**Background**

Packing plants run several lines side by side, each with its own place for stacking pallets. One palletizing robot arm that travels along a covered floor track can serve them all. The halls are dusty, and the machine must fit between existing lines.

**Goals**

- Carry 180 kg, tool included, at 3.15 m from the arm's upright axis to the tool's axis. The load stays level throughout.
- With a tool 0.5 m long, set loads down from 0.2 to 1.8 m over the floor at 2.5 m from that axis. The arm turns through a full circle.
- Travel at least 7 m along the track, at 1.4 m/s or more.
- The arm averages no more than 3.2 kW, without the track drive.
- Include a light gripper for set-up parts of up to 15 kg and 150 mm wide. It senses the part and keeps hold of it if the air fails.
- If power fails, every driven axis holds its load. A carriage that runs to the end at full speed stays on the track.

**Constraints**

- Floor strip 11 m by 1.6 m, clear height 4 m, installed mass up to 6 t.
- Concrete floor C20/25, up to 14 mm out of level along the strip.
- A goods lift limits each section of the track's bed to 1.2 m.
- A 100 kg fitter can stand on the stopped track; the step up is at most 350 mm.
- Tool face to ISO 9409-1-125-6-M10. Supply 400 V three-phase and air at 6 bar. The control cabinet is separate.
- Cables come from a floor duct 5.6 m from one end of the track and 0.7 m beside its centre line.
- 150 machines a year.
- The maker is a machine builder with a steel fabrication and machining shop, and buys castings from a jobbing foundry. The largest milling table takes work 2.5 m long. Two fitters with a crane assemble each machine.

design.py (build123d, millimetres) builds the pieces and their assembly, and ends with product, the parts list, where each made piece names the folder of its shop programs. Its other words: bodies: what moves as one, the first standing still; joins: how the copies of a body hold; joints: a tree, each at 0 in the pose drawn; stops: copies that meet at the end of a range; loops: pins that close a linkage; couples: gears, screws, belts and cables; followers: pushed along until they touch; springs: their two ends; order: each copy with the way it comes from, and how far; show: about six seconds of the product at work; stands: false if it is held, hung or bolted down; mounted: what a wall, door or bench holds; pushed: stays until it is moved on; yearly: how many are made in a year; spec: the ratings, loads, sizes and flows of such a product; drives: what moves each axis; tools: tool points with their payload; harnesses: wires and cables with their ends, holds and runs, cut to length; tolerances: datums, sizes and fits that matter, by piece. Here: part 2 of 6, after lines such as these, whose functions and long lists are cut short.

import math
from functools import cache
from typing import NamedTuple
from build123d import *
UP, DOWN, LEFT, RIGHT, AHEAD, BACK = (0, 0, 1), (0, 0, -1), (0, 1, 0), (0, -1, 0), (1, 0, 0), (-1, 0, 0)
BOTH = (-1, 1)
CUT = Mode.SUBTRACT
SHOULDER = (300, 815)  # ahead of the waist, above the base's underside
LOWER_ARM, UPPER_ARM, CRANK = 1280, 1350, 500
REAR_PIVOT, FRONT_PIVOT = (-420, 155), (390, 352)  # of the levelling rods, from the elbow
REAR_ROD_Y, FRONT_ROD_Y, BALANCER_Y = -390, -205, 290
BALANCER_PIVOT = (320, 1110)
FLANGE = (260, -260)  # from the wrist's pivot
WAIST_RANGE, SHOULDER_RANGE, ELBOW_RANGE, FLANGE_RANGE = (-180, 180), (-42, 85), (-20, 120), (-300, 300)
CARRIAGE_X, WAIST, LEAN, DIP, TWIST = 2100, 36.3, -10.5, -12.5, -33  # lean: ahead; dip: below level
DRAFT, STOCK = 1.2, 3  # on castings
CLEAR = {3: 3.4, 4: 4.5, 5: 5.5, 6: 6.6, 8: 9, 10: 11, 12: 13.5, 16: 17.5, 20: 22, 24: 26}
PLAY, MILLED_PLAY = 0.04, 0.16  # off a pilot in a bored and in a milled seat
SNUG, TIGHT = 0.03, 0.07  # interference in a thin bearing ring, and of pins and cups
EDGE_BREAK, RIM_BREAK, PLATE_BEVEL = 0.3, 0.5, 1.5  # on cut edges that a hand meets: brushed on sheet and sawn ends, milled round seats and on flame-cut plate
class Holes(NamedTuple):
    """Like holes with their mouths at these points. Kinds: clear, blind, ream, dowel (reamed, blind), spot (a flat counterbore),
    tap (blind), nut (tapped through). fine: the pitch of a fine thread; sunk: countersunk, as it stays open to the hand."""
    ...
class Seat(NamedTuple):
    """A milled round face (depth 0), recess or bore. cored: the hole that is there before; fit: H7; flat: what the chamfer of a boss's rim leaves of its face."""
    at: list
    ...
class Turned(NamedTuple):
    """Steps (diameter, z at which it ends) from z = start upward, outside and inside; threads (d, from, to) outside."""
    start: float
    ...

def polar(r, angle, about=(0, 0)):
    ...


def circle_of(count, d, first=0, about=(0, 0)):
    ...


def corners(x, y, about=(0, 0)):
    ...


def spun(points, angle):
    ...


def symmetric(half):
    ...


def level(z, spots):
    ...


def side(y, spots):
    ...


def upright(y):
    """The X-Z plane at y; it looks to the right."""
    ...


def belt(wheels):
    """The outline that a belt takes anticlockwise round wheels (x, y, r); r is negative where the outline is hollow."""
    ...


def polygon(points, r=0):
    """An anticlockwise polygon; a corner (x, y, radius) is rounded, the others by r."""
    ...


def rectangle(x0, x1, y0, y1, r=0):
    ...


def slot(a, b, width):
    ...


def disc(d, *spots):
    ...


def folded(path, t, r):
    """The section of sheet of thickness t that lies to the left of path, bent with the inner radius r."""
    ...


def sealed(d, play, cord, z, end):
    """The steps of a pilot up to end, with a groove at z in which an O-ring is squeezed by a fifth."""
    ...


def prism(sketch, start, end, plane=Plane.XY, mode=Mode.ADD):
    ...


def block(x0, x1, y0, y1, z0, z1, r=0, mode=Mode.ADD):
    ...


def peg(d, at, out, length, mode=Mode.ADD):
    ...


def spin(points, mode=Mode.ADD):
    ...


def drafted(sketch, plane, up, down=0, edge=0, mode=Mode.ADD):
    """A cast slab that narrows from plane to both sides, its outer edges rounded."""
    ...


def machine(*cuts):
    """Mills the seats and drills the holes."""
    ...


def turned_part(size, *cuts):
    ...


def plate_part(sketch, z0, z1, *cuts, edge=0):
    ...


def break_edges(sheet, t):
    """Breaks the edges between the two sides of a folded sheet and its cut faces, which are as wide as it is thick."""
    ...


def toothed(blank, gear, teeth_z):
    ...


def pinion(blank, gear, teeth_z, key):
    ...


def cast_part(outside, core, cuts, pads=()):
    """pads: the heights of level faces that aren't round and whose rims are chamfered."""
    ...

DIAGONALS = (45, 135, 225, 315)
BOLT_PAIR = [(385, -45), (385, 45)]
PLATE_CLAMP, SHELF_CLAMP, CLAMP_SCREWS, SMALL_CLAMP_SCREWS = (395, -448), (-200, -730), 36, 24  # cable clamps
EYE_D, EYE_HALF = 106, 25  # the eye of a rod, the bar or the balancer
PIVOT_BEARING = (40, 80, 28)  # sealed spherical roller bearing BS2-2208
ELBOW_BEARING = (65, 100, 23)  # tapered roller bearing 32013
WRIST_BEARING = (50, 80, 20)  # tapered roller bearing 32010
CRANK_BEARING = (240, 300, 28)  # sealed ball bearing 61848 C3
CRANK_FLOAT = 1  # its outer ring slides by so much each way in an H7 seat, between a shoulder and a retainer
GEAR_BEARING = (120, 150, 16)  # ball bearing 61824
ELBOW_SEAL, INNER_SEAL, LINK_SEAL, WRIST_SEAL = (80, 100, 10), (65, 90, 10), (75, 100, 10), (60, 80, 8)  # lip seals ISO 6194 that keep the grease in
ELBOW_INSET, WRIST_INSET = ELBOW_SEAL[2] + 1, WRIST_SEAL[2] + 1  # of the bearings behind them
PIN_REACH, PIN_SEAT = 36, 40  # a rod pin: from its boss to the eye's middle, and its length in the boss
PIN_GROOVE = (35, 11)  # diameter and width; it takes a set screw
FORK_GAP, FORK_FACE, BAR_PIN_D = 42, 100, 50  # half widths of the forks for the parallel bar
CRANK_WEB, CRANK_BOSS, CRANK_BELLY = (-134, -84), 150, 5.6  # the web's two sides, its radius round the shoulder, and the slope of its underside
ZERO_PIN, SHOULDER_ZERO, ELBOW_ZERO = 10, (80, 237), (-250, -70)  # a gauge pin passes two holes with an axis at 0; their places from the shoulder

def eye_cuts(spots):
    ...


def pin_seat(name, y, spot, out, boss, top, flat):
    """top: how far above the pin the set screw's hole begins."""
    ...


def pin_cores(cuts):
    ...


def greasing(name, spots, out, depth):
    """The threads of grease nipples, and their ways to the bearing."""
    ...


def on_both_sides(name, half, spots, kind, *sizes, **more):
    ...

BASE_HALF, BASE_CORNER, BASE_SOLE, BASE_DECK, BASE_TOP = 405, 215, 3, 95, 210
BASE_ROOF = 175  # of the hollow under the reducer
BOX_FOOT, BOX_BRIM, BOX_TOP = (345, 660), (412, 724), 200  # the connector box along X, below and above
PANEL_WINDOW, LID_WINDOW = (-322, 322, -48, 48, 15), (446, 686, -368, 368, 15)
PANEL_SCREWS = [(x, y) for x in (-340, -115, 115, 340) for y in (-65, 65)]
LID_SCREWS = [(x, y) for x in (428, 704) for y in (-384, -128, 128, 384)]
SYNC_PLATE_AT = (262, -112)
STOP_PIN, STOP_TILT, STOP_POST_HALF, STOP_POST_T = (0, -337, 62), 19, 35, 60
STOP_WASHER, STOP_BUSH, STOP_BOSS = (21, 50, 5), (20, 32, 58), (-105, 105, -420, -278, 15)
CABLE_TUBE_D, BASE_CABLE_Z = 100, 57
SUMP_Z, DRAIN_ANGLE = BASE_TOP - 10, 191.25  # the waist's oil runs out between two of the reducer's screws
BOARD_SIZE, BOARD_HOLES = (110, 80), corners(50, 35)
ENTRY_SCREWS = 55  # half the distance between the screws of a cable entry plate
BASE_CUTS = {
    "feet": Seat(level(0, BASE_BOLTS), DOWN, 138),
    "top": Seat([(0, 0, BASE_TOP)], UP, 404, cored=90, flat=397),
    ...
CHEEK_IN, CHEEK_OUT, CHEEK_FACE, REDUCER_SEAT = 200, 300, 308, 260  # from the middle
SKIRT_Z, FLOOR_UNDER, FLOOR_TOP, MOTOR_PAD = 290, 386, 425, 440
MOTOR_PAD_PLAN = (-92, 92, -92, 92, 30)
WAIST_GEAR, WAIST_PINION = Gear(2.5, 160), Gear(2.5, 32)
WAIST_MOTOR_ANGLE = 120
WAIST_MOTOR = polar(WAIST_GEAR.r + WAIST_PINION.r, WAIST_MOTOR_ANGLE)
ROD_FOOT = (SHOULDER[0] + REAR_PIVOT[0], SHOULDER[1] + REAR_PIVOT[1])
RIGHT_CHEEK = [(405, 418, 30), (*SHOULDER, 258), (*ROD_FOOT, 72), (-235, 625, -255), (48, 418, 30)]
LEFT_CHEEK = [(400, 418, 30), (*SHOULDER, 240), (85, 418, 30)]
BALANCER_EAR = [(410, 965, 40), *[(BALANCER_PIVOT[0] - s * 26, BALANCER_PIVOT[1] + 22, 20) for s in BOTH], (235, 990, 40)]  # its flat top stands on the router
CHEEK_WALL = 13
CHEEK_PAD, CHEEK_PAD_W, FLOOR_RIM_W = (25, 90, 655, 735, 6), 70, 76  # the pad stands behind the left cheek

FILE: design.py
REDUCER_RING = (272, 344)  # as cast, inside and outside
CHEEK_PASS = (283, 522)  # where the motors' cables come through
MOTOR_SPIGOT, MOTOR_SCREWS = 130, circle_of(4, 200, 45)
MOTOR_FLANGE_SCREWS, REDUCER_CASE_SCREWS = circle_of(8, 384, 22.5), circle_of(16, 304, 11.25)
WAIST_CASE_SCREWS = circle_of(18, 508, 10)
CABLE_LANE = 45
# The stand holds the trunk upright, high over the waist and beside the parallel bar's way, and again where it branches
STAND_T, STAND_BEND, STAND_Y, STAND_TOP, STAND_FOOT, TRUNK_CLAMPS = 8, 12, 103, 905, (-20, 100), [(-48, 890), (165, 720)]
STAND_SECTION = [(STAND_Y, STAND_TOP), (STAND_Y, FLOOR_TOP), (150, FLOOR_TOP)]
STAND_HEAD = [(STAND_FOOT[1], 600), (180, 668), (180, 772), (0, STAND_TOP), (-96, STAND_TOP), (-96, 870), (STAND_FOOT[0], 720)]
SKIRT_RIBS, SYNC_ANGLE = range(10, 360, 20), -24.7
WAIST_LUG, LUG_ROOT = (-20, 20, 240, 364, 4), (-55, 55, 240, 298, 8)
LUG_BUFFER, LUG_BUFFER_AT = 15, (335, 327)  # its height; its y and z on each side of the lug
DOG_RIBS = [a for a in SKIRT_RIBS if a != 90 and abs(a - WAIST_MOTOR_ANGLE) > 20]  # none at the lug, nor beside the pinion's oil room
FLOOR_LEDGE = (-186, 165, -305, 305, 24)
FLOOR_RIM = [(-180, FLOOR_TOP - 20, 16), (70, FLOOR_TOP - 20, 16), (70, 560, 16), (0, 465, 50), (-180, 465, 25)]  # runs back from the right cheek
BOLT_WAYS = spun(BOLT_PAIR, DIAGONALS[0] - WAIST)  # let the two base bolts under the frame through
CORE_WINDOWS = [polar(200, a, SHOULDER) for a in (0, 165)], (-10, 930)  # hold the cheeks' cores and let the sand out: in both, in the right one
# The dampers under the lower arm's left foot meet this lug one degree past the shoulder's range
DAMPER, DAMPER_R, LUG_WEDGE = 40, 180, math.radians(90 - (SHOULDER_RANGE[1] - SHOULDER_RANGE[0]) / 2 - 1)
LUG_TURN, LUG_RADII = -sum(SHOULDER_RANGE) / 2, (212, 156)  # from straight below the shoulder
SHOULDER_LUG = Pos(SHOULDER) * Rot(0, 0, LUG_TURN) * polygon(symmetric([((r * math.sin(LUG_WEDGE) - DAMPER) / math.cos(LUG_WEDGE), -r) for r in LUG_RADII]), 4)
# Two posts on the floor carry the elbow's dampers: the crank's belly meets the rear one and its horn the front one, one degree past the range
DAMPER_LANE, DAMPER_POST_T, DAMPER_NECK, DAMPER_BOSS = sum(CRANK_WEB) / 2, 30, 46, (56, 26)  # the round boss: across and deep
CRANK_STOPS = [(DIP - ELBOW_RANGE[0] + 1 + CRANK_BELLY, -280, CRANK_BOSS), (DIP - ELBOW_RANGE[1] - 1 + 90, 185, 0)]  # slope of the crank's face, lever, the face's distance from the shoulder
DAMPER_SEATS = [(polar(lever, slope, polar(face + DAMPER, slope - 90, SHOULDER)), slope) for slope, lever, face in CRANK_STOPS]
DAMPER_POSTS = [[*[(x, FLOOR_TOP - 1, 0) for x in foot], *circle_of(2, DAMPER_NECK, slope, polar(2, slope - 90, seat))] for (seat, slope), foot in zip(DAMPER_SEATS, ((80, 140), (305, 420)))]
FILLER = (-180, 50)  # of the waist's oil
FRAME_CUTS = {
    "skirt": Seat([(0, 0, SKIRT_Z)], DOWN, 566, cored=432, flat=559),
    "waist pilot": Seat([(0, 0, SKIRT_Z)], DOWN, 440, 22, 432, True),
    "gear bearing": Seat([(0, 0, FLOOR_UNDER)], DOWN, GEAR_BEARING[1] + PLAY, GEAR_BEARING[2], 116, True),
    "seal": Seat([(0, 0, FLOOR_UNDER + GEAR_BEARING[2])], DOWN, 140, 24, 116, True),
    "motor pad": Seat(level(MOTOR_PAD, [WAIST_MOTOR]), UP, 240, cored=96),
    "motor pilot": Seat(level(MOTOR_PAD, [WAIST_MOTOR]), UP, MOTOR_SPIGOT, 6, 96, True),
    "filler face": Seat(level(FLOOR_TOP, [FILLER]), UP, 34, 2),
    **on_both_sides("cheek", CHEEK_FACE, [SHOULDER], Seat, 442, 0, 352, flat=434),
    **on_both_sides("flange pilot", CHEEK_FACE, [SHOULDER], Seat, 360, CHEEK_FACE - REDUCER_SEAT - STOCK, 352, True),
    **on_both_sides("reducer face", REDUCER_SEAT + STOCK, [SHOULDER], Seat, 340, STOCK, REDUCER_RING[0]),
    **on_both_sides("reducer pilot", REDUCER_SEAT, [SHOULDER], Seat, 280, 18, REDUCER_RING[0], True),
    **pin_seat("rod pin", REAR_ROD_Y + PIN_REACH, ROD_FOOT, RIGHT, 100, 50, flat=96),
    **pin_seat("balancer pin", BALANCER_Y - PIN_REACH, BALANCER_PIVOT, LEFT, 70, 42, flat=68),
    "filler": Holes(level(FLOOR_TOP - 2, [FILLER]), UP, 16, FLOOR_TOP - 2 - FLOOR_UNDER, "nut", 1.5),
    "waist": Holes(level(SKIRT_Z, WAIST_CASE_SCREWS), DOWN, 12, 24, "tap"),
    "motor": Holes(level(MOTOR_PAD, [(WAIST_MOTOR[0] + x, WAIST_MOTOR[1] + y) for x, y in MOTOR_SCREWS]), UP, 12, 26, "tap"),
    **on_both_sides("reducer", REDUCER_SEAT, [(SHOULDER[0] + x, SHOULDER[1] + z) for x, z in REDUCER_CASE_SCREWS], Holes, 12, 24, "tap"),
    **on_both_sides("flange", CHEEK_FACE, [(SHOULDER[0] + x, SHOULDER[1] + z) for x, z in MOTOR_FLANGE_SCREWS], Holes, 8, 16, "tap"),
    "stand": Holes(level(FLOOR_TOP, [(5, 136), (75, 136)]), UP, 8, 18, "tap"),
    **{f"buffer {word}": Holes([(x, *LUG_BUFFER_AT)], out, 12, abs(x), "nut") for word, x, out in (("rear", WAIST_LUG[0], BACK), ("front", WAIST_LUG[1], AHEAD))},
    **{f"damper {word}": Holes(side(DAMPER_LANE, [seat]), side(0, [polar(1, slope + 90)])[0], 12, 18, "tap") for word, (seat, slope) in zip(("rear", "front"), DAMPER_SEATS)},
    "bolt ways": Holes(level(FLOOR_UNDER, BOLT_WAYS), DOWN, 46, FLOOR_TOP - FLOOR_UNDER + 1, "spot"),
    "sync mark": Holes([(*polar(280, SYNC_ANGLE), SKIRT_Z + 6)], (*polar(1, SYNC_ANGLE), 0), 5, 3, "blind"),  # over the sync plate's tip with the waist at 0
    "shoulder zero": Holes(side(CHEEK_IN + 50, [(SHOULDER[0] + SHOULDER_ZERO[0], SHOULDER[1] + SHOULDER_ZERO[1])]), LEFT, ZERO_PIN, 50, "ream"),
    "elbow zero": Holes(side(-CHEEK_OUT, [(SHOULDER[0] + ELBOW_ZERO[0], SHOULDER[1] + ELBOW_ZERO[1])]), RIGHT, ZERO_PIN, CHEEK_OUT - CHEEK_IN, "ream"),
    **{f"dog {a}": Holes([(*polar(294, a), 335)], (*polar(1, a), 0), 12, 24, "tap", sunk=True) for a in DOG_RIBS},  # for dogs that narrow the waist's range
}
STAND_HOLES = [Holes([(x, y, z + STAND_T) for x, y, z in FRAME_CUTS["stand"].at], UP, CLEAR[8], STAND_T),
               Holes(side(STAND_Y, [p for at, across in zip(TRUNK_CLAMPS, (0, 90)) for p in circle_of(2, 2 * CLAMP_SCREWS, across, at)]), RIGHT, 6, STAND_T, "nut")]


@cache
def frame_outside():
    with BuildPart() as part:
        drafted(belt(RIGHT_CHEEK), upright(-CHEEK_IN), CHEEK_OUT - CHEEK_IN, edge=22)
        drafted(belt(LEFT_CHEEK), upright(CHEEK_IN), 0, CHEEK_OUT - CHEEK_IN, 16)
        for s in BOTH:
            out = lambda height: (height, 0)[::-s]
            drafted(disc(436, SHOULDER), upright(s * (CHEEK_OUT - 2)), *out(CHEEK_FACE + STOCK - CHEEK_OUT + 2))
            drafted(Pos(CHEEK_PASS) * slot((-24, 0), (24, 0), 84), upright(s * (CHEEK_OUT - 2)), *out(7), 3)
        drafted(disc(100, ROD_FOOT), upright(10 - CHEEK_OUT), 10 - CHEEK_OUT - REAR_ROD_Y - PIN_REACH + STOCK)
        drafted(belt(BALANCER_EAR), upright(CHEEK_IN), 0, 50, 4)
        drafted(disc(70, BALANCER_PIVOT), upright(CHEEK_IN + 45), 0, BALANCER_Y - PIN_REACH + STOCK - CHEEK_IN - 45)
        prism(belt([(0, 0, 302), (395, -245, 36), (395, 245, 36)]) + rectangle(*FLOOR_LEDGE), FLOOR_UNDER, FLOOR_TOP)
        drafted(polygon(FLOOR_RIM), upright(-CHEEK_IN), FLOOR_RIM_W, edge=12)
        drafted(rectangle(*CHEEK_PAD), upright(CHEEK_IN), 0, CHEEK_PAD_W, 3)
        spin([(0, SKIRT_Z - STOCK), (280, SKIRT_Z - STOCK), (280, SKIRT_Z + 36), (246, SKIRT_Z + 46), (246, FLOOR_UNDER), (0, FLOOR_UNDER)])
        for a in SKIRT_RIBS:
            prism(Rot(0, 0, a) * rectangle(230, 294, -13, 13, 6), SKIRT_Z + 6, FLOOR_UNDER)
        prism(Pos(WAIST_MOTOR) * rectangle(*MOTOR_PAD_PLAN), FLOOR_UNDER, MOTOR_PAD + STOCK)
        prism(disc(120, WAIST_MOTOR), SKIRT_Z + 20, FLOOR_UNDER)
        prism(rectangle(*WAIST_LUG), SKIRT_Z + 6, FLOOR_TOP)
        prism(rectangle(*LUG_ROOT), SKIRT_Z + 6, SKIRT_Z + 30)  # braces the lug below, as the floor does above
        drafted(SHOULDER_LUG, upright(CHEEK_IN + 2), 60)
        for post, (seat, slope) in zip(DAMPER_POSTS, DAMPER_SEATS):
            prism(polygon(post, 4), -DAMPER_POST_T / 2, DAMPER_POST_T / 2, upright(DAMPER_LANE))
            peg(DAMPER_BOSS[0], side(DAMPER_LANE, [seat])[0], side(0, [polar(1, slope - 90)])[0], DAMPER_BOSS[1])
        drafted(rectangle(24, 68, 595, 639, 6), upright(30 - CHEEK_OUT), 35, edge=2)
        drafted(polygon([(170, 404), (220, 404), (195, 450)], 4), upright(20 - CHEEK_OUT), 25)  # the pointer
        pin_cores(FRAME_CUTS)
    return part.part


@cache
def frame_core():
    with BuildPart() as part:
        for s, outline in zip(BOTH, (RIGHT_CHEEK, LEFT_CHEEK)):
            inner = belt([(x, max(z, FLOOR_TOP + 10), r - CHEEK_WALL - 2) for x, z, r in outline])
            drafted(inner, upright(s * (CHEEK_IN + CHEEK_WALL)), *(CHEEK_OUT - CHEEK_IN - 2 * CHEEK_WALL, 0)[::-s], 9)
            for d, y in ((REDUCER_RING[1], CHEEK_IN), (410, REDUCER_SEAT - 14)):
                peg(d, side(s * y, [SHOULDER])[0], (0, s, 0), 100, CUT)
            peg(110, side(s * (CHEEK_IN - 5), [CHEEK_PASS])[0], (0, s, 0), 25)
            prism(disc(44, *CORE_WINDOWS[0]), -13, 13, upright(s * (CHEEK_IN + 8)))
        prism(disc(80, CORE_WINDOWS[1]), -13, 13, upright(-CHEEK_IN - 8))
        prism(SHOULDER_LUG, 14 - REDUCER_SEAT, -CHEEK_IN, Plane.XZ, CUT)
        spin([(0, SKIRT_Z - 20), (216, SKIRT_Z - 20), (216, FLOOR_UNDER), (58, FLOOR_UNDER), (58, FLOOR_TOP + 10), (0, FLOOR_TOP + 10)])
        prism(disc(96, WAIST_MOTOR), FLOOR_UNDER - 59, MOTOR_PAD + 10)
        for out in (RIGHT, LEFT):
            peg(REDUCER_RING[0], side(out[1] * (CHEEK_IN - 10), [SHOULDER])[0], out, 90)
            peg(352, side(out[1] * (REDUCER_SEAT + STOCK), [SHOULDER])[0], out, CHEEK_FACE - REDUCER_SEAT + 1)
            peg(44, side(out[1] * (CHEEK_OUT - 25), [CHEEK_PASS])[0], out, 31)
    return part.part


def make_frame():
    return cast_part(frame_outside(), frame_core(), FRAME_CUTS, pads=[MOTOR_PAD])


def make_trunk_stand():
    with BuildPart() as part:
        prism(folded(STAND_SECTION, STAND_T, STAND_BEND), -200, 200, Plane.YZ)
        prism(polygon([*[(x, FLOOR_TOP - 1, 0) for x in STAND_FOOT], *STAND_HEAD], 6), -200, 0, Plane.XZ, Mode.INTERSECT)
        break_edges(part, STAND_T)
        machine(*STAND_HOLES)
    return part.part


# ================================================================ lower arm, along Z

# Rows: height, rear, front, half width.
LOWER_ROWS = [(60, -60, 196, 168), (200, -46, 208, 156), (340, -40, 205, 146), (490, -43, 191, 145), (640, -48, 172, 145), (790, -54, 149, 145),
              (930, -60, 126, 147), (1050, -68, 108, 157), (1170, -77, 93, 160), (LOWER_ARM, -80, 80, 160)]
LOWER_WALL, LOWER_CORNER = 10, 36
FOOT_D, FOOT_FACE, FOOT_GAP, FOOT_CROTCH = 420, 190, (-146, 140), 228
ELBOW_GAP, ELBOW_FACE, ELBOW_CROTCH, JOURNAL_D = 98, 163, 1085, 80
OUTPUT_SCREWS, OUTPUT_PILOT = circle_of(12, 196, 15), 100
RETAINER, RETAINER_T, RETAINER_SCREWS = (336, 288), 3, circle_of(6, 320)  # of the crank's bearing
HUB_SCREWS, HUB_DOWEL = circle_of(3, 140, 90), [polar(70, 270)]  # hold and clock the crank on its hub until the reducer is on
FOOT_PASS, TOP_PASS = (85, CABLE_LANE), (28, 0)  # the cables' holes in the two crotches
DAMPER_Z, REAR_LEDGE = 300, (-80, -58, 1025, 1050, 8)  # crank and upper arm meet them under two degrees past their range
HAND_HOLE, HAND_SCREWS, COVER_T = Plane(origin=(-54, 0, 600), x_dir=UP, z_dir=BACK), circle_of(4, 128, 45), 2  # in the rear wall; it holds the core
LOWER_CUTS = {
    **on_both_sides("foot", FOOT_FACE, [(0, 0)], Seat, 346, 0, 90, flat=337),
    "output pilot": Seat([(0, FOOT_FACE, 0)], LEFT, OUTPUT_PILOT, 7, 90, True),
    "crank bearing": Seat([(0, -FOOT_FACE, 0)], RIGHT, CRANK_BEARING[1] + PLAY, CRANK_BEARING[2] + 2 * CRANK_FLOAT, 284, True),
    **on_both_sides("ear", ELBOW_FACE, [(0, LOWER_ARM)], Seat, 156, 0, 70, flat=142),
    **on_both_sides("journal", ELBOW_FACE, [(0, LOWER_ARM)], Seat, JOURNAL_D, ELBOW_FACE - ELBOW_GAP + 1, 70, True),
    "output": Holes(side(FOOT_FACE, OUTPUT_SCREWS), LEFT, 16, 34, "tap"),
    "retainer": Holes(side(-FOOT_FACE, RETAINER_SCREWS), RIGHT, 5, 12, "tap"),
    "foot entry": Holes([(FOOT_PASS[0], FOOT_PASS[1] + s * ENTRY_SCREWS, FOOT_CROTCH) for s in BOTH], DOWN, 6, 18, "nut"),
    "top entry": Holes([(TOP_PASS[0], TOP_PASS[1] + s * ENTRY_SCREWS, ELBOW_CROTCH) for s in BOTH], UP, 6, 18, "nut"),
    "damper face": Holes([(-46, -90, DAMPER_Z)], BACK, 50, 7, "spot"),
    "damper": Holes([(-39, -90, DAMPER_Z)], BACK, 12, 18, "tap"),
    "foot dampers": Holes([(s * DAMPER_R, FOOT_GAP[1] + 24, 0) for s in BOTH], DOWN, 12, 18, "tap"),
    "hand hole": Holes([tuple(HAND_HOLE.from_local_coords(p)) for p in HAND_SCREWS], BACK, 6, 12, "tap"),
    "zero": Holes(side(155, [SHOULDER_ZERO]), LEFT, ZERO_PIN, 15, "dowel"),
}


def lower_section(z, rear, front, half, wall=0):
    lean = (half - wall) * math.tan(math.radians(DRAFT))
    x0, x1, y, r = rear + wall, front - wall, half - wall, LOWER_CORNER - wall
    return Pos(0, 0, z) * polygon([(x0 + lean, -y, r), (x1 - lean, -y, r), (x1, 0, 0), (x1 - lean, y, r), (x0 + lean, y, r), (x0, 0, 0)])


@cache
def lower_arm_outside():
    with BuildPart() as part:
        loft([lower_section(*row) for row in LOWER_ROWS])
        drafted(rectangle(*REAR_LEDGE), Plane.XZ, 110, 110, 3)
        drafted(rectangle(-68, -50, 880, 920, 5), Plane.XZ, 25, 25, 2)
        prism(disc(160), -14, 0, HAND_HOLE)
        drafted(disc(FOOT_D), Plane.XZ, FOOT_FACE - 4, FOOT_FACE - 4, 12)
        drafted(disc(346), Plane.XZ, FOOT_FACE + STOCK, FOOT_FACE + STOCK)
        drafted(disc(172, (0, LOWER_ARM)), Plane.XZ, ELBOW_FACE - 1, ELBOW_FACE - 1, 6)
        drafted(disc(150, (0, LOWER_ARM)), Plane.XZ, ELBOW_FACE + STOCK, ELBOW_FACE + STOCK)
    return part.part


@cache
def lower_arm_core():
    with BuildPart() as part:
        loft([lower_section(*row, LOWER_WALL) for row in LOWER_ROWS])
        block(-300, 300, -300, 300, FOOT_CROTCH + 18, ELBOW_CROTCH - 18, mode=Mode.INTERSECT)
        peg(60, (-60, -90, DAMPER_Z), AHEAD, 52, CUT)
        prism(disc(156), -24, 0, HAND_HOLE, CUT)
        prism(disc(104), -26, 20, HAND_HOLE)
        prism(rectangle(*FOOT_GAP, -260, FOOT_CROTCH, 16), -240, 240, Plane.YZ)
        prism(rectangle(-225, 225, -225, 0) - disc(300), -FOOT_FACE - STOCK - 1, 1 - FOOT_GAP[1], Plane.XZ)  # room for the frame's lug
        prism(rectangle(-ELBOW_GAP, ELBOW_GAP, ELBOW_CROTCH, LOWER_ARM + 130, 16), -120, 140, Plane.YZ)
        prism(disc(56, FOOT_PASS), FOOT_CROTCH - 10, FOOT_CROTCH + 30)
        prism(disc(56, TOP_PASS), ELBOW_CROTCH - 30, ELBOW_CROTCH + 10)
        peg(284, (0, 0, 0), RIGHT, FOOT_FACE + STOCK + 1)
        peg(90, (0, 0, 0), LEFT, FOOT_FACE + STOCK + 1)
        prism(disc(70, (0, LOWER_ARM)), -ELBOW_FACE - STOCK - 1, ELBOW_FACE + STOCK + 1, Plane.XZ)
    return part.part


def make_lower_arm():
    return cast_part(lower_arm_outside(), lower_arm_core(), LOWER_CUTS)


def make_crank_retainer():
    return plate_part(disc(RETAINER[0]) - disc(RETAINER[1]) - disc(CLEAR[5], *RETAINER_SCREWS), 0, RETAINER_T)


def make_hand_hole_cover():
    return plate_part(disc(150) - disc(7, *HAND_SCREWS), 0, COVER_T)


# ================================================================ crank and counterweight, about the shoulder, the weight's top level

CRANK_PIN = polar(-CRANK, -DIP)
CRANK_FACE, CRANK_END = -138, -790
WEIGHT_TOP, WEIGHT_CREASE, WEIGHT_FOOT, WEIGHT_FRONT = -56, -172, -440, -712
CRANK_HORN = [(12, 163, -12), (-12, 200, 12), (-30, 165, 35)]  # its upright face meets the frame's front damper; it turns inside the lower arm's foot
CRANK_ARM = [(0, 0, CRANK_BOSS), *CRANK_HORN, (-290, 105, -155), (-560, -76, 20), (-560, -184, 20), (-450, -160, 42), (-290, -380, -200)]
CRANK_FORK = [(CRANK_END + 3, -208), (-470, -208), (-415, -150), (-415, -48), (-540, -48), (-570, -60), (CRANK_END + 3, -60)]
CRANK_TONGUE = [(CRANK_END + 5, -166), (-568, -166), (-522, -62), (CRANK_END + 5, -62)]
BAR_SLOT = [(-1050, -158), (-560, -176), (-380, -176), (-380, 0), (-1050, 0)]
WEIGHT_SCREWS = [(y, z) for y in (-60, 60) for z in (-250, -330)]
WEIGHT_PADS = [(y - 23, y + 23, -353, -227) for y in (-60, 60)]
CRANK_CUTS = {
    "hub": Seat([(0, CRANK_FACE, 0)], RIGHT, 266, cored=90, flat=258),
    "pilot": Seat([(0, CRANK_FACE, 0)], RIGHT, OUTPUT_PILOT, 7, 90, True),
    "pin head": Seat(side(CRANK_WEB[0], [CRANK_PIN]), RIGHT, 72, -CRANK_WEB[0] - FORK_FACE, 40),
    "nut face": Seat(side(FORK_FACE, [CRANK_PIN]), LEFT, 94, cored=40, flat=82),
    **on_both_sides("pin", FORK_FACE, [CRANK_PIN], Seat, BAR_PIN_D, FORK_FACE - FORK_GAP + 1, 40, True),
    "output": Holes(side(CRANK_FACE, OUTPUT_SCREWS), RIGHT, 16, 32, "tap"),
    "hub screws": Holes(side(CRANK_FACE, HUB_SCREWS), RIGHT, 10, 22, "tap"),
    "hub dowel": Holes(side(CRANK_FACE, HUB_DOWEL), RIGHT, 10, 22, "dowel"),
    "weight": Holes([(CRANK_END, y, z) for y, z in WEIGHT_SCREWS], BACK, CLEAR[20], 35),
    "zero": Holes(side(CRANK_WEB[0], spun([ELBOW_ZERO], -DIP)), RIGHT, ZERO_PIN, 15, "dowel"),
}


@cache
def crank_outside():
    with BuildPart() as part:
        drafted(belt(CRANK_ARM), upright(CRANK_WEB[1]), CRANK_WEB[1] - CRANK_WEB[0], edge=8)
        drafted(disc(260), upright(CRANK_WEB[0] + 2), CRANK_WEB[0] + 2 - CRANK_FACE + STOCK)
        drafted(polygon(CRANK_FORK, 14), Plane.XZ, FORK_FACE - 4, FORK_FACE - 4, 8)
        drafted(polygon(CRANK_TONGUE, 14), Plane.XZ, 156, 156, 8)
        drafted(disc(88, CRANK_PIN), Plane.XZ, 0, FORK_FACE + STOCK)
        prism(rectangle(-92, 92, -365, -190, 20), CRANK_END + 4, CRANK_END + 35, Plane.YZ)
        for pad in WEIGHT_PADS:
            block(CRANK_END - STOCK, CRANK_END + 10, *pad)
    return part.part


@cache
def crank_core():
    with BuildPart() as part:
        drafted(polygon(BAR_SLOT, 15), Plane.XZ, FORK_GAP, FORK_GAP, 6)
        drafted(rectangle(-755, -590, -185, -20, 15), Plane.XZ, 74, 74, 8)
        drafted(polygon([(-762, -148), (-582, -148), (-552, -80), (-762, -80)], 12), Plane.XZ, 136, 136, 8)
        drafted(rectangle(-620, -490, -186, -144, 15), Plane.XZ, 84, 70, 8)
        peg(64, side(-FORK_FACE - STOCK, [CRANK_PIN])[0], RIGHT, 40)
        prism(disc(90), 50, -CRANK_FACE + STOCK + 1, Plane.XZ)
        prism(disc(40, CRANK_PIN), -FORK_FACE - STOCK - 1, -CRANK_WEB[0] + 1, Plane.XZ)
    return part.part


def make_crank():
    with BuildPart() as part:
        add(cast_part(crank_outside(), crank_core(), CRANK_CUTS))
        for pad in WEIGHT_PADS:
            block(CRANK_END - STOCK, CRANK_END, *pad, mode=CUT)
    return part.part


# Rows: height, half width, radius of the back about the waist axis, front.
WEIGHT_LOWER = [(WEIGHT_FOOT, 296, 632, WEIGHT_FRONT - 14), (-310, 306, 678, WEIGHT_FRONT - 7), (WEIGHT_CREASE, 312, 706, WEIGHT_FRONT)]
WEIGHT_UPPER = [WEIGHT_LOWER[-1], (-125, 225, 703, WEIGHT_FRONT - 2), (WEIGHT_TOP, 176, 698, WEIGHT_FRONT - 5)]
WEIGHT_WALL = 45  # cored from below
WEIGHT_CUTS = {
    "screws": Holes([(CRANK_END, y, z) for y, z in WEIGHT_SCREWS], AHEAD, 20, WEIGHT_WALL, "nut"),
    "lifting eye": Holes([(-890, 110, WEIGHT_TOP)], UP, 16, 26, "tap"),
}


def weight_section(z, half, radius, front):
    corner = -SHOULDER[0] - math.sqrt(radius ** 2 - half ** 2)
    with BuildSketch(Plane.XY.offset(z)) as section:
        with BuildLine():
            Polyline((corner, -half), (front, -half), (front, half), (corner, half))
            ThreePointArc((corner, half), (-SHOULDER[0] - radius, 0), (corner, -half))
        make_face()
        fillet(section.vertices().group_by(Axis.X)[0], 30)
        fillet(section.vertices().group_by(Axis.X)[-1], 8)
    return section.sketch


@cache
def counterweight_outside():
    with BuildPart() as part:
        for rows in (WEIGHT_LOWER, WEIGHT_UPPER):
            loft([weight_section(*row) for row in rows])
        rims = part.faces().filter_by(Plane.XY).edges()
        fillet(rims, 6)
        drafted(rectangle(-1060, -660, -52, 52, 15), Plane.XY, 0, 158, 8, CUT)  # takes the parallel bar
    return part.part


@cache
def counterweight_core():
    with BuildPart() as part:
        wall = WEIGHT_WALL
        inside = [(z, half - wall, radius - wall, front - wall) for z, half, radius, front in WEIGHT_LOWER]
        rows = [(WEIGHT_FOOT - 30, 246, 582, WEIGHT_FRONT - 62), *inside[:2], (WEIGHT_CREASE - 22, *inside[2][1:]), (WEIGHT_TOP - wall, 150, 652, WEIGHT_FRONT - 52)]
        loft([weight_section(*row) for row in rows], ruled=True)
        block(CRANK_END - wall, WEIGHT_FRONT, -162 - wall, 162 + wall, WEIGHT_FOOT - 40, WEIGHT_TOP, 40, CUT)
        prism(rectangle(-52 - wall, 52 + wall, -158 - wall, 0, 40), -1060, WEIGHT_FRONT, Plane.YZ, CUT)
        block(CRANK_END, WEIGHT_FRONT + 20, -162, 162, WEIGHT_FOOT - 1, WEIGHT_TOP + 1, 6)
    return part.part


def make_counterweight():
    return cast_part(counterweight_outside(), counterweight_core(), WEIGHT_CUTS)


# ================================================================ upper arm, along X from the elbow

UPPER_HALF, UPPER_WALL, UPPER_CORNER = 88, 9, 30
UPPER_FACE, LUG_GAP = 90, 40
ELBOW_SEAT, WRIST_SEAT = UPPER_FACE - ELBOW_INSET, UPPER_FACE - WRIST_INSET  # the bearings' outer faces
ELBOW_SHOULDER = ELBOW_SEAT - ELBOW_BEARING[2]
UPPER_OUTLINE = [(-CRANK, 0, 64), (-360, -95, -100), (-150, -92, -94), (0, 0, 80), (200, -50, -120), (345, -310, -400), (UPPER_ARM, 0, 66),
                 (1130, -60, 200), (60, -1684, 2000), (-75, 195, 145), (-520, 370, -290)]
UPPER_HOLLOW = [(-290, -100), (-130, -100), (-130, 100), (170, 100), (170, -100), (1285, -100), (1285, 400), (-500, 400), (-393, 47), (-290, -2)]
POCKETS = [((-24, 223), (193, 204)), ((410, 172), (627, 153))]  # middles of the ends of the side pockets
POCKET_W, POCKET_DEPTH = 80, 6
POCKET_FRAMES = [Plane(origin=((a[0] + b[0]) / 2, s * (UPPER_HALF - POCKET_DEPTH), (a[1] + b[1]) / 2), x_dir=(b[0] - a[0], 0, b[1] - a[1]), z_dir=(0, s, 0)) for s in BOTH for a, b in POCKETS]
POCKET_HALF = math.dist(*POCKETS[0]) / 2
POCKET_SCREWS = [(s * (POCKET_HALF + 22), 0) for s in BOTH]
SIDE_PADS = [((1105, 34), (1105, 68), 40), ((342, 164), (342, 191), 28)]
FLANK_PANEL, FLANK_HALF = [(-290, -100), (300, -100), (300, 108), (-290, 146)], UPPER_HALF + 3  # the raised sides round the elbow
# Threads on the left side for the user's hoses and valves, each with a boss behind it.
EQUIPMENT_HOLES = Holes([(-335, UPPER_HALF, 108), (-135, FLANK_HALF, 100), (688, UPPER_HALF, 95), (688, UPPER_HALF, 153)], LEFT, 8, 12, "tap", sunk=True)
NOSE_RIB = [(1186, -8), (1200, -8), (1200, 14), (1286, -8), (1286, 42), (1200, 64), (1200, 84), (1186, 84)]
ARM_CLAMPS = [(760, 122), (1150, 36)]

UPPER_CUTS = {
    **on_both_sides("hub", UPPER_FACE, [(0, 0)], Seat, 144, 0, 82),
    **on_both_sides("elbow bearing", UPPER_FACE, [(0, 0)], Seat, ELBOW_BEARING[1] - TIGHT, UPPER_FACE - ELBOW_SHOULDER, 82, True),
    **on_both_sides("inner seal", ELBOW_SHOULDER, [(0, 0)], Seat, INNER_SEAL[1], ELBOW_SHOULDER - LUG_GAP + 3, 82, True),
    **on_both_sides("nose", UPPER_FACE, [(UPPER_ARM, 0)], Seat, 120, 0, 68, flat=111),
    **on_both_sides("wrist bearing", UPPER_FACE, [(UPPER_ARM, 0)], Seat, WRIST_BEARING[1] - TIGHT, WRIST_BEARING[2] + WRIST_INSET, 68, True),
    **on_both_sides("tail", FORK_FACE, [(-CRANK, 0)], Seat, 120, 0, 40, flat=110),
    **on_both_sides("pin", FORK_FACE, [(-CRANK, 0)], Seat, BAR_PIN_D, FORK_FACE - FORK_GAP + 1, 40, True),
    **{f"cover {k}": Holes([tuple(f.from_local_coords(p)) for p in POCKET_SCREWS], tuple(f.z_dir), 6, 12, "nut") for k, f in enumerate(POCKET_FRAMES)},
    "cable clamps": Holes(side(UPPER_HALF, [(x, z + s * SMALL_CLAMP_SCREWS) for x, z in ARM_CLAMPS for s in BOTH]), LEFT, 6, UPPER_WALL, "nut"),
    "equipment": EQUIPMENT_HOLES,
    **greasing("elbow nipples", [(0, s * (ELBOW_SHOULDER - 3), -79) for s in BOTH], DOWN, 36),
    **greasing("wrist nipple", [(UPPER_ARM + 66, 0, 0)], AHEAD, 34),
}


@cache
def upper_arm_outside():
    with BuildPart() as part:
        drafted(belt(UPPER_OUTLINE), Plane.XZ, UPPER_HALF, UPPER_HALF, UPPER_CORNER)
        for x, d, half in ((0, 140, UPPER_FACE), (UPPER_ARM, 116, UPPER_FACE), (-CRANK, 116, FORK_FACE)):
            drafted(disc(d, (x, 0)), Plane.XZ, half + STOCK, half + STOCK)
        for pad in SIDE_PADS:
            drafted(slot(*pad), Plane.XZ, UPPER_HALF + 4, UPPER_HALF + 4, 2)
        panel = belt([(x, z, r - UPPER_CORNER - 4) for x, z, r in UPPER_OUTLINE]) & polygon(FLANK_PANEL)
        for s in BOTH:
            drafted(panel, upright(s * (UPPER_HALF - 1)), *(FLANK_HALF - UPPER_HALF + 1, 0)[::-s])
        drafted(polygon(NOSE_RIB, 5), Plane.XZ, UPPER_HALF + 4, UPPER_HALF + 4, 2)
        for frame in POCKET_FRAMES:
            drafted(slot((-POCKET_HALF, 0), (POCKET_HALF, 0), POCKET_W), frame.offset(10), 0, 10, 2, CUT)
    return part.part


@cache
def upper_arm_core():
    with BuildPart() as part:
        inner = UPPER_HALF - UPPER_WALL
        prism(polygon(UPPER_HOLLOW, 20), -UPPER_HALF, UPPER_HALF, Plane.XZ)
        drafted(belt([(x, z, r - UPPER_WALL) for x, z, r in UPPER_OUTLINE]), Plane.XZ, inner, inner, UPPER_CORNER - UPPER_WALL, Mode.INTERSECT)
        prism(disc(30, *[(x, z) for x, _, z in EQUIPMENT_HOLES.at]), 0, 24, upright(UPPER_HALF), CUT)
        drafted(rectangle(-120, 215, -130, 130, 20), Plane.XZ, LUG_GAP, LUG_GAP, 8)  # between the two elbow lugs
        drafted(polygon([(-620, -120), (-310, -120), (-310, -10), (-405, 35), (-440, 150), (-620, 150)], 20), Plane.XZ, FORK_GAP, FORK_GAP, 6)
        for frame in POCKET_FRAMES:
            prism(slot((-POCKET_HALF, 0), (POCKET_HALF, 0), POCKET_W + 16), -11, 0, frame, CUT)
            prism(slot((20 - POCKET_HALF, 0), (POCKET_HALF - 20, 0), POCKET_W - 24), -14, 1, frame)
        for x, d, half in ((0, 82, UPPER_FACE), (UPPER_ARM, 68, UPPER_FACE), (-CRANK, 40, FORK_FACE)):
            prism(disc(d, (x, 0)), -half - STOCK - 1, half + STOCK + 1, Plane.XZ)
    return part.part


def make_upper_arm():
    return cast_part(upper_arm_outside(), upper_arm_core(), UPPER_CUTS)


# ================================================================ triangular link, about the elbow

LINK_OUTLINE = [(0, 0, 86), (526, -84, -400), (*FRONT_PIVOT, 52), (*REAR_PIVOT, 58), (-370, -300, -385)]
LINK_PARTING, LINK_INNER, LINK_WING, LINK_OUTER = -294, -245, -306, -334
LINK_HUB = (-185, -338)
LINK_BAND = (-205, -115, 46, 134)  # along X: where the raised middle begins, is level and ends
LINK_POCKETS = [[(-24, 92, 14), (-24, 270, 14), (-350, 193, 14), (-350, 124, 14), (-370, -300, -407), (-91, 18, 14), (0, 0, -77)],
                [(85, 38, 14), (526, -84, -422), (315, 300, 14), (315, 350, 14), (24, 282, 14), (24, 92, 14), (0, 0, -77)]]
LINK_BEARING_DEPTH = 46
LINK_CUTS = {
    "outer face": Seat([(0, LINK_HUB[1], 0)], RIGHT, 160, cored=86, flat=153),
    "outer bearing": Seat([(0, LINK_HUB[1], 0)], RIGHT, ELBOW_BEARING[1] - TIGHT, LINK_BEARING_DEPTH, 86, True),
    "inner face": Seat([(0, LINK_HUB[0], 0)], LEFT, 150, cored=86, flat=140),
    "inner bearing": Seat([(0, LINK_HUB[0], 0)], LEFT, ELBOW_BEARING[1] - TIGHT, ELBOW_BEARING[2] + ELBOW_INSET, 86, True),
    **pin_seat("rear pin", REAR_ROD_Y + PIN_REACH, REAR_PIVOT, RIGHT, 92, 46, flat=88),
    **pin_seat("front pin", FRONT_ROD_Y - PIN_REACH, FRONT_PIVOT, LEFT, 78, 52, flat=74),
    "cap": Holes(side(LINK_HUB[1], circle_of(3, 126)), RIGHT, 5, 12, "tap"),
    **greasing("nipple", [(0, -265, -85.5)], DOWN, 44),
}


@cache
def link_outside():
    with BuildPart() as part:
        parting = upright(LINK_PARTING)
        drafted(belt([(x, z, r - 1) for x, z, r in LINK_OUTLINE]), parting, LINK_PARTING - LINK_OUTER, edge=10)
        a, b, c, d = LINK_BAND
        prism(polygon([(a, LINK_WING + 1), (b, LINK_OUTER - 1), (c, LINK_OUTER - 1), (d, LINK_WING + 1), (d, LINK_PARTING), (a, LINK_PARTING)]), -150, 450, mode=Mode.INTERSECT)
        drafted(belt(LINK_OUTLINE), parting, LINK_PARTING - LINK_WING, LINK_INNER - LINK_PARTING, 10)
        drafted(disc(156), parting, LINK_PARTING - LINK_HUB[1] + STOCK)
        drafted(disc(146), parting, 0, LINK_HUB[0] - LINK_PARTING + STOCK)
        drafted(disc(92, REAR_PIVOT), parting, LINK_PARTING - REAR_ROD_Y - PIN_REACH + STOCK)
        drafted(disc(78, FRONT_PIVOT), parting, 0, FRONT_ROD_Y - PIN_REACH - LINK_PARTING + STOCK)
        for pocket in LINK_POCKETS:
            drafted(belt(pocket), upright(LINK_INNER), 48, edge=8, mode=CUT)
        drafted(disc(70, REAR_PIVOT), upright(LINK_INNER), 44, edge=8, mode=CUT)
        pin_cores(LINK_CUTS)
    return part.part


@cache
def link_core():
    with BuildPart() as part:
        prism(disc(86), -LINK_HUB[0] - STOCK - 1, -LINK_HUB[1] + STOCK + 1, Plane.XZ)
    return part.part


def make_link():
    return cast_part(link_outside(), link_core(), LINK_CUTS)


# ================================================================ wrist housing, about its pivot

HORN = [(0, 0, 58), (170, -60, 92), (326, -128, 24), (*FRONT_PIVOT, 51), (88, 128, -84)]
HORN_POCKET = [(168, -112, 14), (312, -112, 14), (392, 205, 24), (335, 225, 24), (168, -10, 30)]
HORN_RIB, HORN_RIB_HEIGHT = [(0, -48), (138, -128), (160, -128), (160, -10), (50, 36), (0, 36)], 4  # from the ear to the pocket
WRIST_ARM = [(0, 0, 58), (170, -72, 80), (290, -126, 26), (290, -96, 26)]
WRIST_GAP, HORN_IN, HORN_OUT, WRIST_FACES = 100, -120, -165, (-180, 154)
DRUM_D, DRUM_Z, BRIDGE_Z = 250, (-155, -76), (-135, -107)
DRUM = (FLANGE[0], 0)
GEARHEAD_SCREWS = circle_of(12, 208, 15)
WRIST_ARM_OUT = 150
WRIST_CLAMP = (150, -88)
WRIST_CUTS = {
    "right ear": Seat([(0, WRIST_FACES[0], 0)], RIGHT, 122, cored=50, flat=107),
    "right bore": Seat([(0, WRIST_FACES[0], 0)], RIGHT, 60, -WRIST_FACES[0] - WRIST_GAP + 1, 50, True),
    "left ear": Seat([(0, WRIST_FACES[1], 0)], LEFT, 102, cored=50, flat=86),
    "left bore": Seat([(0, WRIST_FACES[1], 0)], LEFT, 60, WRIST_FACES[1] - WRIST_GAP + 1, 50, True),
    **pin_seat("rod pin", FRONT_ROD_Y + PIN_REACH, FRONT_PIVOT, RIGHT, 80, 51, flat=69),
    "drum": Seat(level(DRUM_Z[0], [DRUM]), DOWN, DRUM_D + 4, cored=154, flat=DRUM_D - 1),
    "pilot": Seat(level(DRUM_Z[0], [DRUM]), DOWN, 160, 22, 154, True),
    "gearhead": Holes(level(DRUM_Z[0], [(DRUM[0] + x, y) for x, y in GEARHEAD_SCREWS]), DOWN, 8, 18, "tap"),
    "equipment": Holes(side(HORN_IN, [(330, 148), (384, 290), (410, 290)]), LEFT, 8, 12, "tap", sunk=True),
    "stay": Holes(side(WRIST_ARM_OUT, [(FLANGE[0], -95), (FLANGE[0], -125)]), LEFT, 6, 14, "tap"),
    "cable clamp": Holes(side(WRIST_ARM_OUT, [(WRIST_CLAMP[0], WRIST_CLAMP[1] + s * SMALL_CLAMP_SCREWS) for s in BOTH]), LEFT, 6, 14, "tap"),
}


@cache
def wrist_housing_outside():
    with BuildPart() as part:
        right, left = upright(-WRIST_GAP), upright(WRIST_GAP)
        drafted(belt(HORN), upright(HORN_IN), HORN_IN - HORN_OUT, edge=12)
        drafted(polygon(HORN_POCKET), upright(HORN_OUT), 0, 20, 10, CUT)
        drafted(polygon(HORN_RIB, 6), upright(HORN_OUT + 1), HORN_RIB_HEIGHT + 1, edge=2)
        drafted(disc(112), right, -WRIST_FACES[0] - WRIST_GAP + STOCK)
        drafted(disc(72, FRONT_PIVOT), upright(HORN_IN), HORN_IN - FRONT_ROD_Y - PIN_REACH + STOCK)
        pin_cores(WRIST_CUTS)
        drafted(belt(WRIST_ARM), left, 0, WRIST_ARM_OUT - WRIST_GAP, 10)
        drafted(disc(90), left, 0, WRIST_FACES[1] - WRIST_GAP + STOCK)
        prism(disc(DRUM_D, DRUM), DRUM_Z[0] - STOCK, DRUM_Z[1])
        block(120, DRUM[0] + 40, HORN_IN - 5, WRIST_GAP + 5, *BRIDGE_Z)
    return part.part


@cache
def wrist_housing_core():
    with BuildPart() as part:
        prism(disc(154, DRUM), DRUM_Z[0] - 10, DRUM_Z[1] + 10)
        prism(disc(DRUM_D - 28, DRUM), DRUM_Z[0] + 30, DRUM_Z[1] + 80)
        prism(disc(50), -WRIST_FACES[1] - STOCK - 1, -WRIST_FACES[0] + STOCK + 1, Plane.XZ)
    return part.part


def make_wrist_housing():
    return cast_part(wrist_housing_outside(), wrist_housing_core(), WRIST_CUTS)


# ================================================================ parallel bar, rod ends and balancer eyes: along X, the caps toward +Z

BAR_EYES = [(0, 0), (LOWER_ARM, 0)]
BAR_SECTION = (42, 33)  # half depth, half width
BAR_CUTS = eye_cuts(BAR_EYES)
ROD_END_CUTS = eye_cuts([(0, 0)])
ROD_TUBE, ROD_COLLAR, ROD_NECK, COLLAR_END = (55, 4), (65, 5), 120, 235  # tubes: diameter, wall
EYE_NECK = 76
BALANCER_EYE_CUTS = {**ROD_END_CUTS, "neck": Seat([(EYE_NECK, 0, 0)], AHEAD, 50), "stud": Holes([(EYE_NECK, 0, 0)], AHEAD, 20, 21, "tap")}


def eye_ring(spot):
    drafted(disc(EYE_D, spot), Plane.XY, EYE_HALF + STOCK, EYE_HALF + STOCK)


def neck(points):
    revolve(polygon(points[::-1]), Axis.X)


def eye_core(spots=((0, 0),)):
    return plate_part(disc(62, *spots), -EYE_HALF - STOCK - 1, EYE_HALF + STOCK + 1)


@cache
def parallel_bar_outside():
    depth, width = BAR_SECTION
    with BuildPart() as part:
        drafted(rectangle(0, LOWER_ARM, 8 - depth, depth - 8, 10), Plane.XY, EYE_HALF - 3, EYE_HALF - 3, 6)
        drafted(rectangle(85, LOWER_ARM - 85, -depth, depth, 25), Plane.XY, width, width, 6)
        for s in BOTH:  # the flutes of its H section
            drafted(slot((135, 0), (LOWER_ARM - 135, 0), 54), Plane.XY.offset(s * width), *(25, 0)[::-s], 10, CUT)
        for spot in BAR_EYES:
            eye_ring(spot)
    return part.part


def make_parallel_bar():
    return cast_part(parallel_bar_outside(), eye_core(BAR_EYES), BAR_CUTS)


@cache
def rod_end_outside():
    with BuildPart() as part:
        eye_ring((0, 0))
        drafted(polygon([(0, -38), (ROD_NECK - 6, -19), (ROD_NECK - 6, 19), (0, 38)], 10), Plane.XY, 19, 19, 8)
        rim, spigot = ROD_TUBE[0] / 2, ROD_TUBE[0] / 2 - ROD_TUBE[1] - 0.3
        neck([(ROD_NECK - 40, 0), (ROD_NECK - 14, rim), (ROD_NECK, rim), (ROD_NECK, spigot), (ROD_NECK + 14, spigot), (ROD_NECK + 16, 0)])
    return part.part


def make_rod_end():
    return cast_part(rod_end_outside(), eye_core(), ROD_END_CUTS)


@cache
def balancer_eye_outside():
    with BuildPart() as part:
        eye_ring((0, 0))
        neck([(0, 0), (0, 23), (EYE_NECK + STOCK - 1, 23), (EYE_NECK + STOCK, 0)])
    return part.part


def make_balancer_eye():
    return cast_part(balancer_eye_outside(), eye_core(), BALANCER_EYE_CUTS)


# ================================================================ covers and fittings of the base

LID_T, PANEL_T, BOARD_T, STANDOFF = 3, 5, 1.6, 10
FOAM_T, GASKET_T, GASKET_W = 3, 2, 9  # the gaskets are squeezed to the spacer rings and lie inside the screws
LID = (BOX_BRIM[0] + 1, BOX_BRIM[1] - 1, 3 - BASE_HALF, BASE_HALF - 3, 9)
PANEL_PLATE = (-362, 362, -76, 76, 8)
POWER_SOCKET, SIGNAL_SOCKET, AIR_SOCKET, KEYPAD = (90, 0), (-70, 0), (-10, 0), (250, 0)  # on the connector plate
POWER_WINDOW, POWER_SCREWS = (-17.5, 17.5, -43, 43, 3), (16, 51.5)  # heavy-duty bulkhead housing, size 16B
KEYS = [(x, 0) for x in (-42, -14, 14, 42)]  # sunk 4 in finger holes, where no knock reaches them
PANEL_HOLES = {
    "socket": Holes(level(PANEL_T, corners(*POWER_SCREWS, POWER_SOCKET)), UP, 4, PANEL_T, "nut"),
    "keypad": Holes(level(0, circle_of(2, 120, 0, KEYPAD)), DOWN, 4, PANEL_T, "nut"),
    "earth": Holes([(30, -25, 0)], DOWN, 6, PANEL_T, "nut"),  # bare round it
}
STOP_POST = symmetric([(STOP_POST_HALF, -50), (STOP_POST_HALF, 250), (46, 282)])
STOP_POST_HOLE = Holes([(0, 0, STOP_POST_T / 2)], UP, STOP_BUSH[1], STOP_POST_T + 1, "spot")
SYNC_SECTION, SYNC_HALF, SYNC_T = [(-18, 122), (-18, 0), (14, 0)], 45, 3
SYNC_HOLES = Holes([(0, y - SYNC_PLATE_AT[1], SYNC_T) for _, y, _ in BASE_CUTS["sync plate"].at], UP, 7, SYNC_T)
SYNC_FACE = [(-SYNC_HALF, -1), (SYNC_HALF, -1), (SYNC_HALF, 40), (6, 122), (-6, 122), (-SYNC_HALF, 40)]


def make_base_lid():
    return plate_part(rectangle(*LID) - disc(7, *LID_SCREWS), 0, LID_T, edge=EDGE_BREAK)


def gasket(window):
    return plate_part(rectangle(*[size + s * GASKET_W for size, s in zip(window, (*BOTH, *BOTH, 1))]) - rectangle(*window), 0, FOAM_T)


def make_lid_gasket():
    return gasket(LID_WINDOW)


def make_connector_plate():
    windows = Pos(POWER_SOCKET) * rectangle(*POWER_WINDOW) + disc(20.5, SIGNAL_SOCKET) + disc(16.5, AIR_SOCKET) + Pos(KEYPAD) * disc(18, *KEYS)
    return plate_part(rectangle(*PANEL_PLATE) - windows - disc(7, *PANEL_SCREWS), 0, PANEL_T, *PANEL_HOLES.values(), edge=EDGE_BREAK)


def make_panel_gasket():
    return gasket(PANEL_WINDOW)


def stop_post_outline():
    return polygon(STOP_POST, 3)


def make_stop_post():
    return plate_part(stop_post_outline(), -STOP_POST_T / 2, STOP_POST_T / 2, STOP_POST_HOLE, edge=PLATE_BEVEL)


def make_sync_plate():
    with BuildPart() as part:
        prism(folded(SYNC_SECTION, SYNC_T, SYNC_T), -SYNC_HALF, SYNC_HALF, Plane.XZ)
        prism(polygon(SYNC_FACE), -30, 30, Plane.YZ, Mode.INTERSECT)
        machine(SYNC_HOLES)
    return part.part


def make_measuring_board():
    w, h = BOARD_SIZE
    return plate_part(rectangle(-w / 2, w / 2, -h / 2, h / 2) - disc(3.2, *BOARD_HOLES), 0, BOARD_T)


def make_brake_board():
    return make_measuring_board()


# ================================================================ waist gearing

GEAR_TEETH_Z, PINION_TEETH_Z, MOTOR_KEY = (350, 376), (348, 378), (10, 19.3)
WAIST_GEAR_BLANK = Turned(GEAR_TEETH_Z[0], [(WAIST_GEAR.tip, GEAR_TEETH_Z[1]), (130, FLOOR_UNDER), (GEAR_BEARING[0] + SNUG, FLOOR_UNDER + 15)], [(170, 354), (104, FLOOR_UNDER + 15)])
WAIST_GEAR_HOLES = Holes(level(GEAR_TEETH_Z[1], circle_of(6, 152)), UP, CLEAR[8], 22)
WAIST_PINION_BLANK = Turned(PINION_TEETH_Z[0], [(WAIST_PINION.tip, PINION_TEETH_Z[1]), (50, MOTOR_PAD - 8)], [(32, MOTOR_PAD - 8)])
TUBE_RING_Z = BASE_ROOF + 14
CABLE_TUBE = Turned(BASE_ROOF, [*sealed(CABLE_TUBE_D, 2 * PLAY, 2.5, TUBE_RING_Z, SUMP_Z), (CABLE_TUBE_D + 12, BASE_TOP - 5.5), (CABLE_TUBE_D - 0.1, FLOOR_TOP + 8)], [(80, FLOOR_TOP + 8)])  # its collar is captive under the reducer
SHAFT_WASHER = Turned(0, [(50, 6)], [(CLEAR[12], 6)])


def make_waist_gear():
    with BuildPart() as part:
        toothed(WAIST_GEAR_BLANK, WAIST_GEAR, GEAR_TEETH_Z)
        machine(WAIST_GEAR_HOLES)
    return part.part


def make_waist_pinion():
    return pinion(WAIST_PINION_BLANK, WAIST_PINION, PINION_TEETH_Z, MOTOR_KEY)


def make_cable_tube():
    return turned_part(CABLE_TUBE)


def make_shaft_washer():
    return turned_part(SHAFT_WASHER)


# ================================================================ shoulder and elbow drives: Z points out of the frame

MOTOR_FACE, FLANGE_RING_Z = 32, -7  # above the cheek
CASE_RIM = 325  # the flange centres the motor on the reducer's own rim, and only seals in the frame
MOTOR_FLANGE = Turned(-31, [*sealed(360, 0.4, 4, FLANGE_RING_Z, 0), (404, 8), (368, 16), (250, MOTOR_FACE)], [(CASE_RIM, 2), (MOTOR_SPIGOT, MOTOR_FACE)])
OIL_PLUGS = [polar(153, a) for a in (90, 150, 270)]
MOTOR_FLANGE_HOLES = {
    "screws": Holes(level(8, MOTOR_FLANGE_SCREWS), UP, CLEAR[8], 8),
    "plugs": Holes(level(16, OIL_PLUGS), UP, 16, 14, "nut", 1.5),
    "motor": Holes(level(MOTOR_FACE, MOTOR_SCREWS), UP, 12, 20, "tap"),
}
HUB_LENGTH = FOOT_FACE + CRANK_FACE
CRANK_HUB = Turned(-5, [(OUTPUT_PILOT - PLAY, 0), (256, HUB_LENGTH - CRANK_BEARING[2] - CRANK_FLOAT), (CRANK_BEARING[0] + SNUG, HUB_LENGTH)], [(84, HUB_LENGTH - 7), (OUTPUT_PILOT, HUB_LENGTH)])
CRANK_HUB_HOLES = {
    "output": Holes(level(HUB_LENGTH, OUTPUT_SCREWS), UP, CLEAR[16], HUB_LENGTH),
    "screws": Holes(level(HUB_LENGTH, HUB_SCREWS), UP, CLEAR[10], HUB_LENGTH),
    "heads": Holes(level(HUB_LENGTH, HUB_SCREWS), UP, 18, 11, "spot"),
    "dowel": Holes(level(HUB_LENGTH, HUB_DOWEL), UP, 10, HUB_LENGTH, "ream"),
}


def make_motor_flange():
    return turned_part(MOTOR_FLANGE, *MOTOR_FLANGE_HOLES.values())


def make_crank_hub():
    return turned_part(CRANK_HUB, *CRANK_HUB_HOLES.values())


# ================================================================ pins, journals, sleeves and caps: z = 0 is the joint's middle

RING = PIVOT_BEARING[2] / 2
EYE_SEAT = [(40, RING - 1), (37.5, RING + 2), (40, RING + 11)]  # bearing, relief, thread of the lock nut
GROOVE_SIDES = [-PIN_REACH - (PIN_SEAT - s * PIN_GROOVE[1]) / 2 for s in BOTH]
ROD_PIN = Turned(-PIN_REACH - PIN_SEAT, [*zip((40 + TIGHT, PIN_GROOVE[0]), GROOVE_SIDES), (40 + TIGHT, -PIN_REACH), (52, -RING), *EYE_SEAT], threads=[(40, RING + 11, RING + 2)])
EYE_CAP = Turned(RING, [(80 - 2 * PLAY, EYE_HALF), (EYE_D - 2, EYE_HALF + 7)], [(70, EYE_HALF + 2), (0, EYE_HALF + 7)])
BAR_RETAINER = EYE_CAP._replace(inside=[(70, EYE_HALF + 7)])
CAP_HOLES = Holes(level(EYE_HALF + 7, circle_of(3, 93)), UP, CLEAR[5], 7)
BAR_NUT, WRIST_NUT = FORK_FACE + 0.5, WRIST_FACES[1] + 0.5  # the nuts bear on the sleeves, just clear of the forks
BAR_PIN = Turned(-FORK_FACE - 6, [(64, -FORK_FACE), (BAR_PIN_D + TIGHT, -RING), (40, BAR_NUT - 4), (37.5, BAR_NUT - 1), (40, BAR_NUT + 11)], threads=[(40, BAR_NUT + 11, BAR_NUT - 1)])
BAR_SLEEVE = Turned(RING, [(BAR_PIN_D - 2 * PLAY, BAR_NUT)], [(40 + PLAY, BAR_NUT)])
WRIST_SHAFT = Turned(WRIST_FACES[0] - 6, [(98, WRIST_FACES[0]), (60 + TIGHT, -WRIST_SEAT), (50, WRIST_NUT - 4), (47.5, WRIST_NUT - 1), (50, WRIST_NUT + 13)], threads=[(50, WRIST_NUT + 13, WRIST_NUT - 1)])
WRIST_SLEEVE = Turned(WRIST_SEAT, [(60 - 2 * PLAY, WRIST_NUT)], [(50 + PLAY, WRIST_NUT)])
JOURNAL_START, LINK_SEAT = LUG_GAP - 1, ELBOW_INSET - LINK_HUB[0]
JOURNAL = [(ELBOW_BEARING[0], ELBOW_SEAT), (JOURNAL_D - PLAY / 2, ELBOW_FACE - 5), (77, ELBOW_FACE - 1), (JOURNAL_D - PLAY / 2, ELBOW_FACE + 17)]
JOURNAL_THREAD = (JOURNAL_D, ELBOW_FACE + 17, ELBOW_FACE - 1)
LINK_NUT = -LINK_HUB[1] - LINK_BEARING_DEPTH + ELBOW_BEARING[2]
TIE_NUT, TIE_ROD = 296, 395
RIGHT_JOURNAL = Turned(JOURNAL_START, [*JOURNAL, (LINK_SEAL[0], LINK_SEAT), (65, LINK_NUT - 3), (62, LINK_NUT + 1), (65, LINK_NUT + 14)], [(22, TIE_NUT), (46, LINK_NUT + 14)], [JOURNAL_THREAD, (65, LINK_NUT + 14, LINK_NUT + 1)])
LEFT_JOURNAL = Turned(JOURNAL_START, [*JOURNAL, (74, BALANCER_Y - PIN_REACH), (52, BALANCER_Y - RING), *[(d, BALANCER_Y + z) for d, z in EYE_SEAT]], threads=[JOURNAL_THREAD, (40, BALANCER_Y + RING + 11, BALANCER_Y + RING + 2)])
TIE_HOLE = Holes([(0, 0, JOURNAL_START)], DOWN, 20, 40, "tap")
LINK_CAP = Turned(-5, [(ELBOW_BEARING[1] - 0.2, 0), (148, 7)])
LINK_CAP_HOLES = Holes(level(7, circle_of(3, 126)), UP, CLEAR[5], 7)


def make_rod_pin():
    return turned_part(ROD_PIN)


def make_eye_cap():
    return turned_part(EYE_CAP, CAP_HOLES)


def make_bar_retainer():
    return turned_part(BAR_RETAINER, CAP_HOLES)


def make_bar_pin():
    return turned_part(BAR_PIN)


def make_bar_sleeve():
    return turned_part(BAR_SLEEVE)


def make_wrist_shaft():
    return turned_part(WRIST_SHAFT)


def make_wrist_sleeve():
    return turned_part(WRIST_SLEEVE)


def make_right_journal():
    return turned_part(RIGHT_JOURNAL)


def make_left_journal():
    return turned_part(LEFT_JOURNAL, TIE_HOLE)


def make_link_cap():
    return turned_part(LINK_CAP, LINK_CAP_HOLES)


def tube_part(size, z0, z1):
    return plate_part(disc(size[0]) - disc(size[0] - 2 * size[1]), z0, z1)
